**Kick-off: freezer drawer rack for deep-well plates**

Biobanks and screening labs keep samples in sealed deep-well plates in upright freezers. To reach one plate they often lift out a whole rack, and the other plates warm up. We will make a drawer rack that stays in the freezer while one plate is taken.

**Fit**
- The freezer gives each rack a slot 560 mm deep, 140 mm wide and 160 mm high. With the drawers shut, nothing may stand outside it, or the door won't close.
- Plates have the ANSI/SLAS footprint, 127.76 x 85.48 mm, are up to 45 mm high with their seal and weigh 0.3 kg. They lie flat, each in its own place.
- Get in as many plates as the slot allows, and at least 15.
- Each drawer shows a paper label of 68 x 32 mm that the lab can change.

**Use**
- Every plate must be reachable with the rack in its slot, and a drawer must lift away to the bench.
- Users wear insulated gloves.
- A full, dry drawer starts to move at 15 N or less.
- Drawers freeze in. The pull must bear a 100 N jerk.
- With one full drawer 450 mm out and the others empty, the rack must not tip.
- The empty rack weighs 5.5 kg at most, since one person lifts it in at shoulder height.

**Environment**
- Service is at -86 °C. The empty rack is thawed, washed with detergent, wiped with 70% ethanol and autoclaved at 121 °C. Melt water must drain.

**Business**
- We plan 1,000 racks a year. This is a middle-priced product: labs buy many at once and compare prices, but expect years of use.
- We are a laboratory metalware firm with machining, presses, wire and tube work, sheet cutting and folding, welding and polishing. Regular suppliers cover mouldings, castings, rubber, plating and hardware.

The designer's answer:

## What the slot allows

I lay the plates out first, because they fix nearly everything else.

| Plate's long side | Along 560 mm | Across 140 mm | Levels in 160 mm | Plates |
|---|---|---|---|---|
| Across the rack | 6 | 1 | 3 | 18 |
| Along the rack | 4 | 1 | 3 | 12 |

The long side goes across, with three drawers of six plates. A compartment pitch of 90 mm leaves 89.4 mm between divider faces, about 4 mm more than a plate. A drawer pitch of 51 mm holds the 45 mm plate, 2.4 mm of sheet and 3.6 mm of air.

A full drawer carries 6 x 0.3 kg, or 18 N. With about 7 N of its own weight it presses on its shelf with 25 N.

## Twelve millimetres for both sides

The slot leaves 140 - 127.76 = 12.2 mm for everything beside the plate. Telescopic slides about 10 mm thick would need 20 mm for a pair, and their grease stiffens in the cold. So each drawer slides on plain sheet: 25 N x 0.45 friction = 11.3 N to start it.

The width adds up to 138 mm:
- plate and least play: 129.6
- wings of the drawer front: 2.0
- drawer lips: 1.2
- sliding play: 2.0
- shelf tabs: 1.6
- post and side wall: 1.6

Only sheet metal is thin enough for this. Polypropylene survives the autoclave but is brittle at -86 °C, and aluminium suffers in alkaline detergent. Stainless steel 304 stays tough and needs no coating that sliding would wear off. Made in 1.0 mm throughout, the rack would weigh about 7 kg, so most sheet is 0.6 mm, with 0.8 mm for the shelves, 1.0 mm for the front post and drawer fronts and 1.2 mm for the clips.

## A frame the welder can reach

Four decks (base, two shelves, top) are spot welded to the uprights. With both sides closed, the inner electrode would have to reach about 275 mm in from an end, through a 50 mm gap. With one side open it reaches 136 mm across. The left side, back and right rear post are therefore one sheet, bent twice, and the right front post is a separate strip.

On the open side a shelf spans from post to post. A 15 mm flange turned down stiffens that edge. Half a drawer's load, 12.5 N over 532 mm, on I = 0.8 x 15³/12 = 225 mm⁴ sags about 0.5 mm, inside the 1.2 mm above the drawer below. At the corners, tabs turn up instead, to be welded and to guide the drawer.

## The sixth plate and the tipping drawer

The last plate is uncovered only when the drawer is about 550 mm out, which is its whole length. A fixed outward stop would lock that plate in, so there is none, and the drawer comes free for the bench.

Past about 270 mm an unsupported full drawer tips about the shelf's front edge. What catches it is its rear wall:

| Rear wall | Rise before it meets the sheet above | Tilt at 450 mm out |
|---|---|---|
| 15 mm, like the lips | 35 mm | 19 degrees: plates slide off |
| 49 mm, full height | 1.2 mm; 1.8 mm in the top drawer | 0.7 to 1.0 degrees |

I take the full-height wall. Its top is hemmed outward, so a smooth fold rubs and not a cut edge. The wall leans in by 3 degrees, so its root meets the back first and the hem stays 0.3 mm clear. Its rounded corners are 133.6 mm wide against 132.8 mm over the lips, so they lead the lips' cut ends past the frame's edges. Ramps of 15 degrees lead these corners past them on the way out.

## A pull inside a 6 mm recess

A fixed pull with 22 mm of finger room and a 3 mm bar would make the rack 546 + 25 = 571 mm long, too long for the slot. A wire bail hangs flat in a 6 mm recess and swings up for use. Its clips stand 5.2 mm off the drawer front, 0.8 mm inside the frame's edge.

A 100 N jerk at mid-span, with the ends taken as pinned, gives 100 x 108/4 = 2,700 N·mm on a 3 mm wire, or about 1,020 MPa. Hard 301 spring wire yields near 1,100 MPa; soft 304 wire would bend.

Each clip passes 50 N to the drawer front, 20.3 mm from the wing. On the 45.9 mm of height at the wing that is 133 MPa in 1.0 mm sheet and 369 MPa in 0.6 mm, ignoring help from the foot; 304 yields from about 205 MPa. The front is 1.0 mm.

Clips of 0.8 mm would, by my estimate, yield locally from about 70 N. Even if their strength grows only in step with the thickness, 1.2 mm bears 70 x 1.2/0.8 = 105 N. The clips are 1.2 mm.

## Pieces and how they are made

| Piece | Count | Material | Process | What it asks |
|---|---|---|---|---|
| Base and top | 2 | 304, 0.6 mm | laser, press brake | one shape, turned over |
| Shelf | 2 | 304, 0.8 mm | laser, press brake | relief between up and down bends |
| Wall | 1 | 304, 0.6 mm | laser, press brake | two bends |
| Front post | 1 | 304, 1.0 mm | laser | round corners for the hand |
| Drawer | 3 | 304, 0.6 mm | laser, press brake, hem, spot weld | rear wall bent last |
| Drawer front | 3 | 304, 1.0 mm | laser, press brake | notches between foot and wings |
| Divider | 15 | 304, 0.6 mm | progressive die | overbend for springback |
| Card holder | 3 | 304, 0.6 mm | progressive die | mitred lips |
| Clip | 6 | 304, 1.2 mm | progressive die | bend radii of one thickness |
| Handle | 3 | 301 spring wire, 3 mm | CNC wire former | inside radius of one wire |

At 1,000 to 3,000 a year the larger blanks don't earn dies. The divider, clip and card holder, at 3,000 to 15,000 a year, do. The divider's die has the slimmest case: I estimate 0.50 dollars each against 0.61 by laser.

Welded pairs differ by 1.7:1 in thickness at most, which suits spot welding. There are no screws and no bought parts, only sheet, coil and wire.

## Order of assembly

1. Clamp the base and set the wall round it. Lower in the shelves and top on spacers at 51 mm pitch.
2. Weld the decks to the wall from the bottom up, with an offset inner tip beside the back. Weld on the front post.
3. Weld each drawer's rear wings inside its lips, then its front and five dividers.
4. Weld on the card holder. Lay the handle on the front and weld two clips over its ends.
5. Wash, passivate and slide the drawers in.

## Check against the brief

The model that follows has none of the changes asked for below. All of them hold up its release.

| Target | Verdict |
|---|---|
| Slot 560 x 140 x 160 mm | Met: 552 x 138 x 154 mm, handles included |
| At least 15 plates, each in its place | Met: 18 |
| Label 68 x 32 mm, changeable | Missed in part: the holder takes the card, and it can be changed with the drawer drawn out, but the holder's lips cover its edges and leave about 55 x 24 mm in view. Shorter lips must show more; how short still holds the card has to be tried |
| Every plate reachable, drawer lifts away | Met, but nothing stops the drawer from coming free. It needs a stop at 550 - 90 = 460 mm, where the fifth plate is clear, that a gloved hand can release to reach the last; where it fits has to be worked out |
| Gloves | Missed in part: the raised bail gives about 20 mm of room in front of the card holder, which has yet to be tried with an insulated glove, and hanging it lies 0.7 mm off the front and is picked up with a glove's seam. The bail needs a lift tab for a gloved finger, clamped on because a weld would soften the hard wire, its size to be tried within the 8 mm left in depth |
| Starts at 15 N | To be tested: 11.3 N by the sum, and within 15 N up to a friction of 0.6 |
| 100 N jerk | Missed by my estimate: the wire and clips have only 7% and 5% to spare, on strengths that I estimated, so neither is shown to hold, and I expect local yield in the frame from about 70 N. The frame needs thicker sheet there, its gauge to be worked out, at some cost in weight; then the whole pull, wire included, must be tested at 100 N |
| No tipping at 450 mm | Met: 25 N x 0.18 m = 4.5 N·m against 39 N x 0.27 m = 10.5 N·m |
| 5.5 kg | To be weighed again: 4.7 kg as modelled, which leaves 0.8 kg for the thicker sheet, stops and lift tabs |
| -86 to 121 °C, washing, drainage | Temperatures and washing: met by material, but lapped seams must be dried, and bleach would pit 304. Drainage: not shown, since the floors are level and water passes the dividers only through 1.5 mm gaps at their sides. A thaw must show where it stands, and the floors need drain holes there |
| Years of use | Open: bare 304 sliding on 304 can gall, so full drawers must be cycled and the wear on trays and shelves measured |
| Middle price | Not costed as a whole: sheet, dies, welding and finishing must be added up for 1,000 racks a year and compared with the prices labs see elsewhere |

The main trade-off is the drawer left hanging. At 450 mm its hem pushes up with 25 x 180/100 = 45 N, the drag rises to about 52 N, and I expect the shelf's front corners to yield locally before the drawer is full. The user must put a hand under the front beyond 270 mm, but may forget. So the shelf's front corners must be stiffened to bear a full drawer left at the 460 mm stop, 25 + 25 x 190/90 = 78 N, by a sum and then a test.

design.py (build123d, millimetres) builds the pieces and their assembly, and ends with product, the parts list, where each made piece names the folder of its shop programs. Its other words: bodies: what moves as one, the first standing still; joins: how the copies of a body hold; joints: a tree, each at 0 in the pose drawn; after: joints that move first; holds_by: the pair that keeps a setting, or hand, or load; stops: copies that meet at the end of a range; order: each copy with the way it comes from, and how far; show: about six seconds of the product at work; comes_out: pulls right out; carries: the load of its use; yearly: how many are made in a year; spec: the ratings, loads, sizes and flows of such a product.

FILE: design.py
"""Upright-freezer rack in spot-welded stainless sheet: three drawers, each for six deep-well plates."""
from math import asin, cos, degrees, radians, sin, tan

from build123d import *

# x runs from the handles to the back; the open side is -y. Bends have an inside radius of one thickness unless named.
LENGTH, WIDTH, HEIGHT = 552, 138, 154
DRAWERS, DRAWER_PITCH = 3, 51
BAYS, BAY_PITCH = 6, 90  # a bay is 89.4 long or more and 129.6 to 131.6 wide, loose on the ANSI/SLAS 1 footprint of 127.76 x 85.48
SHEET, SHELF_T, POST_T, FRONT_T, CLIP_T = 0.6, 0.8, 1.0, 1.0, 1.2  # gauges
CORNER_R = 2

# Frame
CORE_W = WIDTH - POST_T - SHEET  # over the flanges of top, base and shelves
CORE_L = LENGTH - 1.5  # ends short of the bends of the back
FLANGE = 15
UPRIGHT_H = 150
POST_W, POST_R, REAR_POST_W = 25, 3, 15
FRONT_TAB, REAR_TAB, RELIEF = 24, 14, 2  # the shelves' tabs lie behind the posts
WELD_D, WELD_DENT = 3, SHEET / 10  # the electrodes press these dents when the pieces are welded in their jigs; nothing cuts them
WELD_UP, FRONT_WELD_PITCH, REAR_WELD_PITCH = 9, 13, 6

# Drawer
SETBACK = 6  # keeps the hanging handle inside the frame
SIDE_PLAY = 2  # in all, between the shelf's tabs
DRAWER_L, DRAWER_W, DRAWER_H = LENGTH - SHEET - SETBACK, CORE_W - 2 * SHELF_T - SIDE_PLAY, 49
LIP = 15  # plain inside, so that a plate's flange finds nothing to hook under
FRONT_WING, FRONT_FOOT, FRONT_NOTCH = 18, 12, 2.5  # the front's laps inside the tray
FRONT_W, FRONT_H = DRAWER_W - 2 * SHEET, DRAWER_H - SHEET
TRAY_START, LIP_END = 2 * FRONT_T, DRAWER_L - 9  # the lips' ends lie behind the posts
DIVIDER_W, DIVIDER_FOOT, DIVIDER_R = 128.5, 14, 1
DIVIDER_H = 45

# The drawer's rear wall; heights count from the centre of the bend at its root
REAR_W = DRAWER_W + 0.8  # its corners stand proud of the lips' cut ends
ROOT_W = 128  # between the corner drains
HEM, LEAN = 5, 3  # the top is hemmed outward to glide, and leans in, in degrees, so that the root is the stop
ROOT_R = 3  # keeps the last plate ahead of the leaning top
WING, WING_R, RAMP = 11, 1.5, 15  # from each corner a wing ramps in, in degrees, and then runs straight
LAP, LAP_DROP, LAP_TOP = 27, 0.4, 11  # the wing runs on inside the lip for two spot welds, too low for a flange to get under
LAP_GAP = 0.05  # the welds close it
FOLD_Z = (DRAWER_H - ROOT_R - 3 * SHEET - (ROOT_R + 2 * SHEET) * sin(radians(LEAN))) / cos(radians(LEAN))
WING_FOOT, WING_TOP = SHEET, FOLD_Z - SHEET
WING_START = REAR_W / 2 - SHEET - WING_R  # where the flat of the wall ends
CORNER_Y = WING_START + (WING_R + SHEET / 2) * tan(radians(90 + RAMP) / 2)  # on the sheet's middle line, as are LAP_Y and RAMP_L
LAP_Y = DRAWER_W / 2 - 1.5 * SHEET - LAP_GAP
RAMP_L = (CORNER_Y - LAP_Y) / tan(radians(RAMP))

# Fittings of the drawer front, all centred on it
HOLDER_W, HOLDER_H, HOLDER_LIP_R, MITRE_GAP = 72, 35, 5, 1
HOLDER_LIP = 8.4  # 10 is beyond the hemming tool's reach
HOLDER_WELD_PITCH, HOLDER_WELD_UP, CLIP_WELD_PITCH = 38, 5, 17
WIRE, HANDLE_W, HANDLE_DROP = 3, 108, 21.5  # on the wire's centre line
HANDLE_R = 1.5 * WIRE  # hard wire takes no tighter corner
PIVOT_L, WIRE_CHAMFER = 13, 0.3  # the ends inside the clips
CLIP_L, CLIP_W, CLIP_PITCH = 30, 11, 90
LOOP, LOOP_H = WIRE + 0.6, WIRE + 1  # inside; loose enough for the handle to fall by itself
STAND_OFF = LOOP_H - LOOP / 2

LEVELS = [SHEET + i * DRAWER_PITCH for i in range(DRAWERS)]  # the faces that the drawers slide on
WELD_ROWS = [i * DRAWER_PITCH + WELD_UP - HEIGHT / 2 for i in range(DRAWERS)] + [HEIGHT / 2 - WELD_UP]
DIVIDER_X = [SETBACK + (DRAWER_L + SHEET) / 2 + (i - BAYS / 2) * BAY_PITCH for i in range(1, BAYS)]
POST_WELD_X = [(POST_W + s * FRONT_WELD_PITCH) / 2 for s in (-1, 1)]
FRONT_WELDS = [(x, z) for z in WELD_ROWS for x in POST_WELD_X]
REAR_WELDS = [(LENGTH - (REAR_POST_W - s * REAR_WELD_PITCH) / 2, z) for z in WELD_ROWS for s in (-1, 1)]
FLANGE_ROWS = [WELD_ROWS[0], *[z - WELD_UP - HEIGHT / 2 for z in LEVELS[1:]], WELD_ROWS[-1]]
SIDE_WELDS = FRONT_WELDS + REAR_WELDS + [(x, z) for z in FLANGE_ROWS for x in DIVIDER_X]  # on the closed side
PIVOT_X, PIVOT_Z = SETBACK - STAND_OFF, DRAWER_H / 2


def folded(plane, t, *corners, r=None):
    """Section of a bent sheet, from the corners of its middle line."""
    with BuildSketch(plane) as section:
        with BuildLine():
            FilletPolyline(*corners, radius=(r or t) + t / 2)
        trace(line_width=t)
    return section.sketch


def half_turn(plane, t):
    """Section of an open hem's fold, about the plane's origin and bulging along its x."""
    with BuildSketch(plane) as section:
        Circle(2 * t)
        Circle(t, mode=Mode.SUBTRACT)
        split(bisect_by=Plane.YZ)
    return section.sketch


def weld_spots(plane, spots):
    with BuildSketch(plane) as dents:
        with Locations(*spots):
            Circle(WELD_D / 2)
    return dents.sketch


def make_channel():
    """The base and, turned over, the top."""
    y, z = (CORE_W - SHEET) / 2, SHEET / 2
    with BuildPart() as channel:
        extrude(folded(Plane.YZ, SHEET, (-y, FLANGE), (-y, z), (y, z), (y, FLANGE)), CORE_L, dir=(1, 0, 0))
        fillet(channel.edges().filter_by(Axis.Y).group_by(Axis.Z)[-1], CORNER_R)
        for side in (-1, 1):
            inside = Plane.XZ.offset(side * (CORE_W / 2 - SHEET))
            extrude(weld_spots(inside, [(x, WELD_UP) for x in POST_WELD_X]), side * WELD_DENT, mode=Mode.SUBTRACT)
    return channel.part


def make_shelf():
    """Long flanges turned down, and a weld tab turned up at each corner; z = 0 is the sliding face."""
    y, z = (CORE_W - SHELF_T) / 2, -SHELF_T / 2
    rear = CORE_L - REAR_TAB
    spans = [(0, FRONT_TAB, FLANGE), (FRONT_TAB + RELIEF, rear - RELIEF, -FLANGE), (rear, CORE_L, FLANGE)]
    with BuildPart() as shelf:
        with Locations((CORE_L / 2, 0, z)):
            Box(CORE_L, CORE_W - 4 * SHELF_T, SHELF_T)
        for start, end, tip in spans:
            extrude(folded(Plane.YZ.offset(start), SHELF_T, (-y, tip), (-y, z), (y, z), (y, tip)), end - start, dir=(1, 0, 0))
        tips = shelf.edges().filter_by(Axis.Y).group_by(Axis.Z)
        fillet(tips[0] + tips[-1], CORNER_R)
        with Locations((FRONT_TAB + RELIEF / 2, 0), (rear - RELIEF / 2, 0)), GridLocations(0, CORE_W - 4 * SHELF_T, 1, 2):
            Hole(RELIEF / 2)
        for side in (-1, 1):
            inside = Plane.XZ.offset(side * (CORE_W / 2 - SHELF_T))
            extrude(weld_spots(inside, [(x, WELD_UP - SHEET) for x in POST_WELD_X]), side * WELD_DENT, mode=Mode.SUBTRACT)
    return shelf.part


def make_wall():
    """Closed left side, back and rear post in one; z = 0 is half its height."""
    x, y = LENGTH - SHEET / 2, (CORE_W + SHEET) / 2
    with BuildPart() as wall:
        # The left side behind its front edge, and the back
        section = folded(Plane.XY.offset(-UPRIGHT_H / 2), SHEET, (0, y), (x, y), (x, -y), (LENGTH - REAR_POST_W, -y))
        extrude(section, UPRIGHT_H, dir=(0, 0, 1))
        ends = wall.edges().filter_by(Axis.Y).group_by(Axis.X)
        fillet(ends[0] + ends[1], POST_R)
        for side, spots in ((1, REAR_WELDS), (-1, SIDE_WELDS)):
            extrude(weld_spots(Plane.XZ.offset(side * (CORE_W / 2 + SHEET)), spots), -side * WELD_DENT, mode=Mode.SUBTRACT)
    return wall.part


def make_post():
    with BuildPart() as post:
        with BuildSketch(Plane.XZ):
            RectangleRounded(POST_W, UPRIGHT_H, POST_R, align=(Align.MIN, Align.CENTER))
        extrude(amount=POST_T)
        extrude(weld_spots(Plane.XZ.offset(POST_T), FRONT_WELDS), -WELD_DENT, mode=Mode.SUBTRACT)
    return post.part


def rear_wall():
    """The drawer's rear wall, upright above the centre of the bend at its root."""
    t, m = SHEET, SHEET / 2
    x = ROOT_R + m
    right = [(x - WING, -LAP_Y), (x - RAMP_L, -LAP_Y), (x, -CORNER_Y)]
    with BuildPart() as wall:
        # The round corners lead past the frame's cut edges on the way in, and the wings' ramps on the way out
        wings = folded(Plane.XY.offset(WING_FOOT), t, *right, *[(u, -v) for u, v in reversed(right)], r=WING_R)
        extrude(wings, WING_TOP - WING_FOOT, dir=(0, 0, 1))
        with BuildSketch(Plane.XZ.offset(LAP_Y), Plane.XZ.offset(-LAP_Y)):
            Polygon((x - WING, WING_FOOT), (x - WING, LAP_TOP), (x - LAP, LAP_TOP), (x - LAP, -LAP_DROP), align=None)
        extrude(amount=m, both=True)
        fillet(wall.edges().filter_by(Axis.Y).filter_by_position(Axis.X, x - LAP - m, x - WING + m), CORNER_R)
        # Hem
        for offset, drop in ((0, FOLD_Z), (3 * t, HEM - 2 * t)):
            with Locations((x + offset, 0, FOLD_Z)):
                Box(t, ROOT_W, drop, align=(Align.CENTER, Align.CENTER, Align.MAX))
        extrude(half_turn(Plane((x + 1.5 * t, 0, FOLD_Z), (0, 0, 1), (0, 1, 0)), t), ROOT_W / 2, both=True)
    return wall.part


def make_drawer():
    """A tray with low lips. Its tall rear wall is the stop, and keeps the drawn-out tray from tipping."""
    t, m = SHEET, SHEET / 2
    y, root = DRAWER_W / 2 - m, Vector(DRAWER_L - ROOT_R - t, 0, ROOT_R + t)
    with BuildPart() as drawer:
        extrude(folded(Plane.YZ.offset(TRAY_START), t, (-y, LIP), (-y, m), (y, m), (y, LIP)), LIP_END - TRAY_START, dir=(1, 0, 0))
        fillet(drawer.edges().filter_by(Axis.Y).group_by(Axis.Z)[-1], CORNER_R)
        # The floor runs on between the drains and turns up into the rear wall
        with BuildSketch(Plane.YZ.offset(root.X)) as floor:
            Rectangle(ROOT_W, t, align=(Align.CENTER, Align.MIN))
        extrude(amount=LIP_END - root.X)
        revolve(floor.sketch, Axis(root, (0, -1, 0)), 90 + LEAN)
        with Locations(Location(root, (0, -LEAN, 0))):
            add(rear_wall())
    return drawer.part


def make_drawer_front():
    """Thicker than the tray, since it takes the handle's pull; its foot and wings are welded inside the tray."""
    m, y = FRONT_T / 2, (FRONT_W - FRONT_T) / 2
    with BuildPart() as front:
        foot = folded(Plane.XZ.offset(FRONT_W / 2 - FRONT_NOTCH), FRONT_T, (m, FRONT_NOTCH), (m, m), (FRONT_FOOT, m))
        extrude(foot, FRONT_W - 2 * FRONT_NOTCH, dir=(0, 1, 0))
        wings = folded(Plane.XY.offset(FRONT_NOTCH), FRONT_T, (FRONT_WING, -y), (m, -y), (m, y), (FRONT_WING, y))
        extrude(wings, FRONT_H - FRONT_NOTCH, dir=(0, 0, 1))
        fillet(front.edges().filter_by(Axis.Y).group_by(Axis.X)[-1], CORNER_R)
    return front.part


def make_divider():
    """x = 0 is its rear face; the foot points to the front."""
    m = SHEET / 2
    with BuildPart() as divider:
        section = folded(Plane.XZ.offset(DIVIDER_W / 2), SHEET, (-DIVIDER_FOOT, m), (-m, m), (-m, DIVIDER_H), r=DIVIDER_R)
        extrude(section, DIVIDER_W, dir=(0, 1, 0))
        top = divider.edges().filter_by(Axis.X).group_by(Axis.Z)[-1]
        toe = divider.edges().filter_by(Axis.Z).group_by(Axis.X)[0]
        fillet(top + toe, CORNER_R)
    return divider.part


def make_card_holder():
    """Lies on its back, open toward +y; a card slides in under three mitred lips."""
    x, y, leg = HOLDER_W / 2 - 2 * SHEET, HOLDER_H / 2 - 2 * SHEET, HOLDER_LIP - 2 * SHEET
    top, low, wide = HOLDER_H / 2, MITRE_GAP - y, x - MITRE_GAP
    with BuildPart() as holder:
        # The right half: back plate, side fold, bottom fold, lips
        with Locations((0, -y)):
            Box(x, top + y, SHEET, align=Align.MIN)
        extrude(half_turn(Plane((x, low, 2 * SHEET), (1, 0, 0), (0, 1, 0)), SHEET), top - low)
        extrude(half_turn(Plane((0, -y, 2 * SHEET), (0, -1, 0), (1, 0, 0)), SHEET), wide)
        with BuildSketch(Plane.XY.offset(3 * SHEET)) as lips:
            Polygon((x, low), (x, top), (x - leg, top), (x - leg, low + leg), align=None)
            fillet(lips.vertices().group_by(Axis.Y)[-1].sort_by(Axis.X)[0], HOLDER_LIP_R)
            Polygon((0, -y), (wide, -y), (wide - leg, leg - y), (0, leg - y), align=None)
        extrude(amount=SHEET)
        extrude(weld_spots(Plane.XY.offset(SHEET), [(HOLDER_WELD_PITCH / 2, HOLDER_WELD_UP)]), -WELD_DENT, mode=Mode.SUBTRACT)
        mirror(about=Plane.YZ)
    return holder.part


def make_clip():
    """Lies on its feet; the wire runs through the loop along x."""
    m, y, z = CLIP_T / 2, (LOOP + CLIP_T) / 2, LOOP_H + CLIP_T / 2
    with BuildPart() as clip:
        section = folded(Plane.YZ.offset(-CLIP_W / 2), CLIP_T, (-CLIP_L / 2, m), (-y, m), (-y, z), (y, z), (y, m), (CLIP_L / 2, m))
        extrude(section, CLIP_W, dir=(1, 0, 0))
        with BuildSketch():
            SlotOverall(CLIP_L, CLIP_W, rotation=90)
        extrude(amount=LOOP_H + CLIP_T, mode=Mode.INTERSECT)
        extrude(weld_spots(Plane.XY.offset(CLIP_T), [(0, s * CLIP_WELD_PITCH / 2) for s in (-1, 1)]), -WELD_DENT, mode=Mode.SUBTRACT)
    return clip.part


def make_handle():
    """A wire bail that hangs from the y axis, its ends turned inward."""
    y = HANDLE_W / 2
    with BuildPart() as handle:
        with BuildLine(Plane.YZ):
            FilletPolyline((PIVOT_L - y, 0), (-y, 0), (-y, -HANDLE_DROP), (y, -HANDLE_DROP), (y, 0), (y - PIVOT_L, 0), radius=HANDLE_R)
        with BuildSketch(Plane.XZ.offset(y - PIVOT_L)):
            Circle(WIRE / 2)
        sweep()
        chamfer(handle.faces().filter_by(GeomType.PLANE).edges(), WIRE_CHAMFER)
    return handle.part


if __name__ == "__main__":
    channel, shelf, drawer, divider = make_channel(), make_shelf(), make_drawer(), make_divider()
    drawer_front, holder, clip, handle = make_drawer_front(), make_card_holder(), make_clip(), make_handle()
    fronts = [Plane((SETBACK, 0, z + PIVOT_Z), x_dir=(0, -1, 0), z_dir=(-1, 0, 0)).location for z in LEVELS]
    assembly = Compound(children=[
        Location((0, 0, 0)) * channel,  # Channel-1
        Location((0, 0, HEIGHT), (180, 0, 0)) * channel,  # Channel-2
        *[Location((0, 0, z)) * shelf for z in LEVELS[1:]],  # Shelf
        Location((0, 0, HEIGHT / 2)) * make_wall(),  # Wall-1
        Location((0, -CORE_W / 2, HEIGHT / 2)) * make_post(),  # Post-1
        *[Location((SETBACK, 0, z)) * drawer for z in LEVELS],  # Drawer
        *[Location((SETBACK, 0, z + SHEET)) * drawer_front for z in LEVELS],  # Drawer front
        *[Location((x, 0, z + SHEET)) * divider for z in LEVELS for x in DIVIDER_X],  # Divider
        *[front * holder for front in fronts],  # Card holder
        *[front * Location((s * CLIP_PITCH / 2, 0)) * clip for front in fronts for s in (-1, 1)],  # Clip
        *[Location((PIVOT_X, 0, z + PIVOT_Z)) * handle for z in LEVELS],  # Handle
    ])

# Drawers are numbered from the bottom.
NUMBERS = range(1, DRAWERS + 1)
DECKS = ["Channel-1", "Shelf-1", "Shelf-2", "Channel-2"]
DIVIDERS = {n: [f"Divider-{(n - 1) * (BAYS - 1) + i}" for i in range(1, BAYS)] for n in NUMBERS}
CLIPS = {n: [f"Clip-{2 * n - 1}", f"Clip-{2 * n}"] for n in NUMBERS}
ON_TRAY = {n: [f"Drawer front-{n}", *DIVIDERS[n]] for n in NUMBERS}
ON_FRONT = {n: [f"Card holder-{n}", *CLIPS[n]] for n in NUMBERS}
STAINLESS = "stainless steel 304"
HARD_WIRE = "stainless spring steel 301"
CLEAR = [n * BAY_PITCH + 10 for n in range(BAYS + 1)]  # the pull that brings plate n out from under the sheet above
OVERSWING = round(degrees(asin((STAND_OFF - WIRE / 2) / HANDLE_DROP)), 1)
SWING = [-OVERSWING, 180 + OVERSWING]  # the bail meets the drawer front at both ends
GRIP = [PIVOT_X, 0, LEVELS[1] + PIVOT_Z - HANDLE_DROP]
LEG = [PIVOT_X, -HANDLE_W / 2, GRIP[2] + HANDLE_DROP / 2]  # the hanging bail is picked up by a leg
FULL_DRAWER = 18  # newtons: six plates of 0.3 kg
RUBBING = ["weight", ["Drawer-2", "Shelf-1"]]  # only its weight presses a drawer on its shelf
LOADED = [*RUBBING, ["Drawer-2", "Shelf-2"], "six plates of 0.3 kg"]
# Left to hang past half way, a drawer tips until the rear wall's hem binds on the shelf above. So from the third bay on
# the other hand carries its front, empty or full, and has it when it comes free for the sixth.
DRAG = [[0, 3.2], [CLEAR[2], 3.2], [CLEAR[3], 2.9], [CLEAR[4], 2.2], [CLEAR[5], 1.8]]  # empty, and kept level
FULL_DRAG = [[0, 11.3], [CLEAR[3], 12]]
CARRIED_DRAG = [[CLEAR[3], 12], [CLEAR[4], 8.2], [CLEAR[5], 6.6], [CLEAR[6], 5.5]]
PIVOTS = ["weight", *[["Handle-2", name] for name in CLIPS[2]]]

product = {
    "name": "Freezer drawer rack for 18 deep-well plates",
    "yearly": 1000,
    "pieces": {name: {"folder": name.lower().replace(" ", "_"), "material": HARD_WIRE if name == "Handle" else STAINLESS,
                      "finish": "stainless steel"}
               for name in ["Channel", "Shelf", "Wall", "Post", "Drawer", "Drawer front", "Divider", "Card holder", "Clip", "Handle"]},
    "bodies": {"frame": [*DECKS, "Wall-1", "Post-1"],
               **{f"drawer {n}": [f"Drawer-{n}", *ON_TRAY[n], *ON_FRONT[n]] for n in NUMBERS},
               **{f"handle {n}": [f"Handle-{n}"] for n in NUMBERS}},
    # All are resistance spot welds, the frame's made on 51 mm spacers and with an offset inner tip beside the back.
    # Each tray's two wings are also spot welded, to its own lips, which no pair can say
    "joins": [*[[deck, upright, "weld"] for deck in DECKS for upright in ("Wall-1", "Post-1")],
              *[[name, f"Drawer-{n}", "weld"] for n in NUMBERS for name in ON_TRAY[n]],
              *[[name, f"Drawer front-{n}", "weld"] for n in NUMBERS for name in ON_FRONT[n]]],
    # Only friction keeps a drawer shut, and nothing stops it outward. It slides with the bail down too, but a hand raises that first.
    "joints": [
        *[{"name": f"pull {n}", "type": "slide", "on": "frame", "moves": f"drawer {n}", "at": [SETBACK, 0, z], "axis": [-1, 0, 0],
           "range": [0, CLEAR[BAYS]], "comes_out": True, "after": {f"swing {n}": 90}} for n, z in zip(NUMBERS, LEVELS)],
        *[{"name": f"swing {n}", "type": "hinge", "on": f"drawer {n}", "moves": f"handle {n}", "at": [PIVOT_X, 0, z + PIVOT_Z],
           "axis": [0, 1, 0], "range": SWING, "holds_by": "hand"} for n, z in zip(NUMBERS, LEVELS)]],
    "stops": [*[{"joint": f"pull {n}", "at": 0, "between": [f"Drawer-{n}", "Wall-1"]} for n in NUMBERS],
              *[{"joint": f"swing {n}", "at": end, "between": [f"Handle-{n}", f"Drawer front-{n}"]} for n in NUMBERS for end in SWING]],
    "order": [
        {"put": ["Channel-1"]},
        {"put": ["Wall-1"], "from": [0, 0, 1], "travel": 30},
        *[{"put": [deck], "from": [0, 0, 1], "travel": HEIGHT} for deck in DECKS[1:]],
        {"put": ["Post-1"], "from": [0, -1, 0], "travel": 30},
        *[step for n in NUMBERS for step in (
            {"group": f"tray {n}", "steps": [
                {"put": [f"Drawer-{n}"]},
                {"put": ON_TRAY[n], "from": [0, 0, 1], "travel": 60},
                *[{"put": put, "from": [-1, 0, 0], "travel": 20} for put in ([f"Card holder-{n}"], [f"Handle-{n}"], CLIPS[n])]]},
            {"put": [f"@tray {n}"], "from": [-1, 0, 0], "travel": LENGTH + 10})]],
    "show": [
        {"move": {"swing 2": 90}, "seconds": 0.6}, {"move": {"pull 2": CLEAR[4]}, "seconds": 1.4},
        {"move": {"swing 3": 90}, "seconds": 0.5}, {"move": {"pull 3": CLEAR[2]}, "seconds": 1},
        {"move": {"pull 2": 0, "pull 3": 0}, "seconds": 1.8}, {"move": {"swing 2": 0, "swing 3": 0}, "seconds": 0.6}],
    "carries": [{"on": [f"Drawer-{n}"], "newtons": FULL_DRAWER} for n in NUMBERS],
    "spec": {
        "size": [LENGTH, WIDTH, HEIGHT], "grams": 4700, "range_c": [-86, 121],
        "wetted": ["Drawer-2", *ON_TRAY[2]], "meets": ["water", "ethanol", "autoclave"],
        # A jerk on a frozen drawer. The bail is then raised, frost holds the tray and a hand holds the post
        "loads": [{"on": "Handle-2", "newtons": 100, "way": [-1, 0, 0], "at": GRIP}],
        "acts": [
            {"act": "raise handle", "joint": "swing 2", "from": 0, "to": 90, "grip": "Handle-2", "at": LEG, "hold": "Post-1",
             "by": PIVOTS, "curve": [[0, 0.01], [45, 0.1], [90, 0.14]], "source": "worked"},
            {"act": "drawer", "joint": "pull 2", "from": 0, "to": CLEAR[5], "grip": "Handle-2", "at": GRIP, "hold": "Channel-1",
             "by": RUBBING, "curve": DRAG, "source": "worked"},
            {"act": "drop card into the drawn-out drawer's holder", "mate": "label card", "hold": "Drawer-2", "by": ["weight"],
             "curve": [[0, -0.005], [HOLDER_H - 2, -0.005]], "source": "worked"},
            {"act": "push empty drawer home", "joint": "pull 2", "from": CLEAR[5], "to": 0, "grip": "Handle-2", "at": GRIP,
             "hold": "Channel-1", "by": RUBBING, "curve": DRAG[::-1], "source": "worked"},
            {"act": "pull full drawer half out", "joint": "pull 2", "from": 0, "to": CLEAR[3], "grip": "Handle-2", "at": GRIP,
             "hold": "Post-1", "by": LOADED, "curve": FULL_DRAG, "source": "worked"},
            {"act": "draw it right out, a hand under its front", "joint": "pull 2", "from": CLEAR[3], "to": CLEAR[6], "grip": "Handle-2",
             "at": GRIP, "hold": "Channel-1", "by": LOADED, "curve": CARRIED_DRAG, "source": "worked"},
            {"act": "lift plate out", "mate": "SBS plate", "hold": "Drawer-2", "by": ["weight"],
             "curve": [[0, 3], [DIVIDER_H, 3]], "source": "worked"},
            {"act": "lower plate in", "mate": "SBS plate", "hold": "Drawer-2", "by": ["weight"],
             "curve": [[0, -3], [DIVIDER_H, -3]], "source": "worked"},
            {"act": "push full drawer home, a hand under its front", "joint": "pull 2", "from": CLEAR[6], "to": 0, "grip": "Handle-2",
             "at": GRIP, "hold": "Channel-1", "by": LOADED, "curve": (FULL_DRAG + CARRIED_DRAG[1:])[::-1], "source": "worked"},
            {"act": "let handle fall", "joint": "swing 2", "from": 90, "to": 0, "grip": "Handle-2", "at": LEG, "hold": "Post-1",
             "by": PIVOTS, "curve": [[90, -0.13], [45, -0.09], [0, 0]], "source": "worked"}]},
}
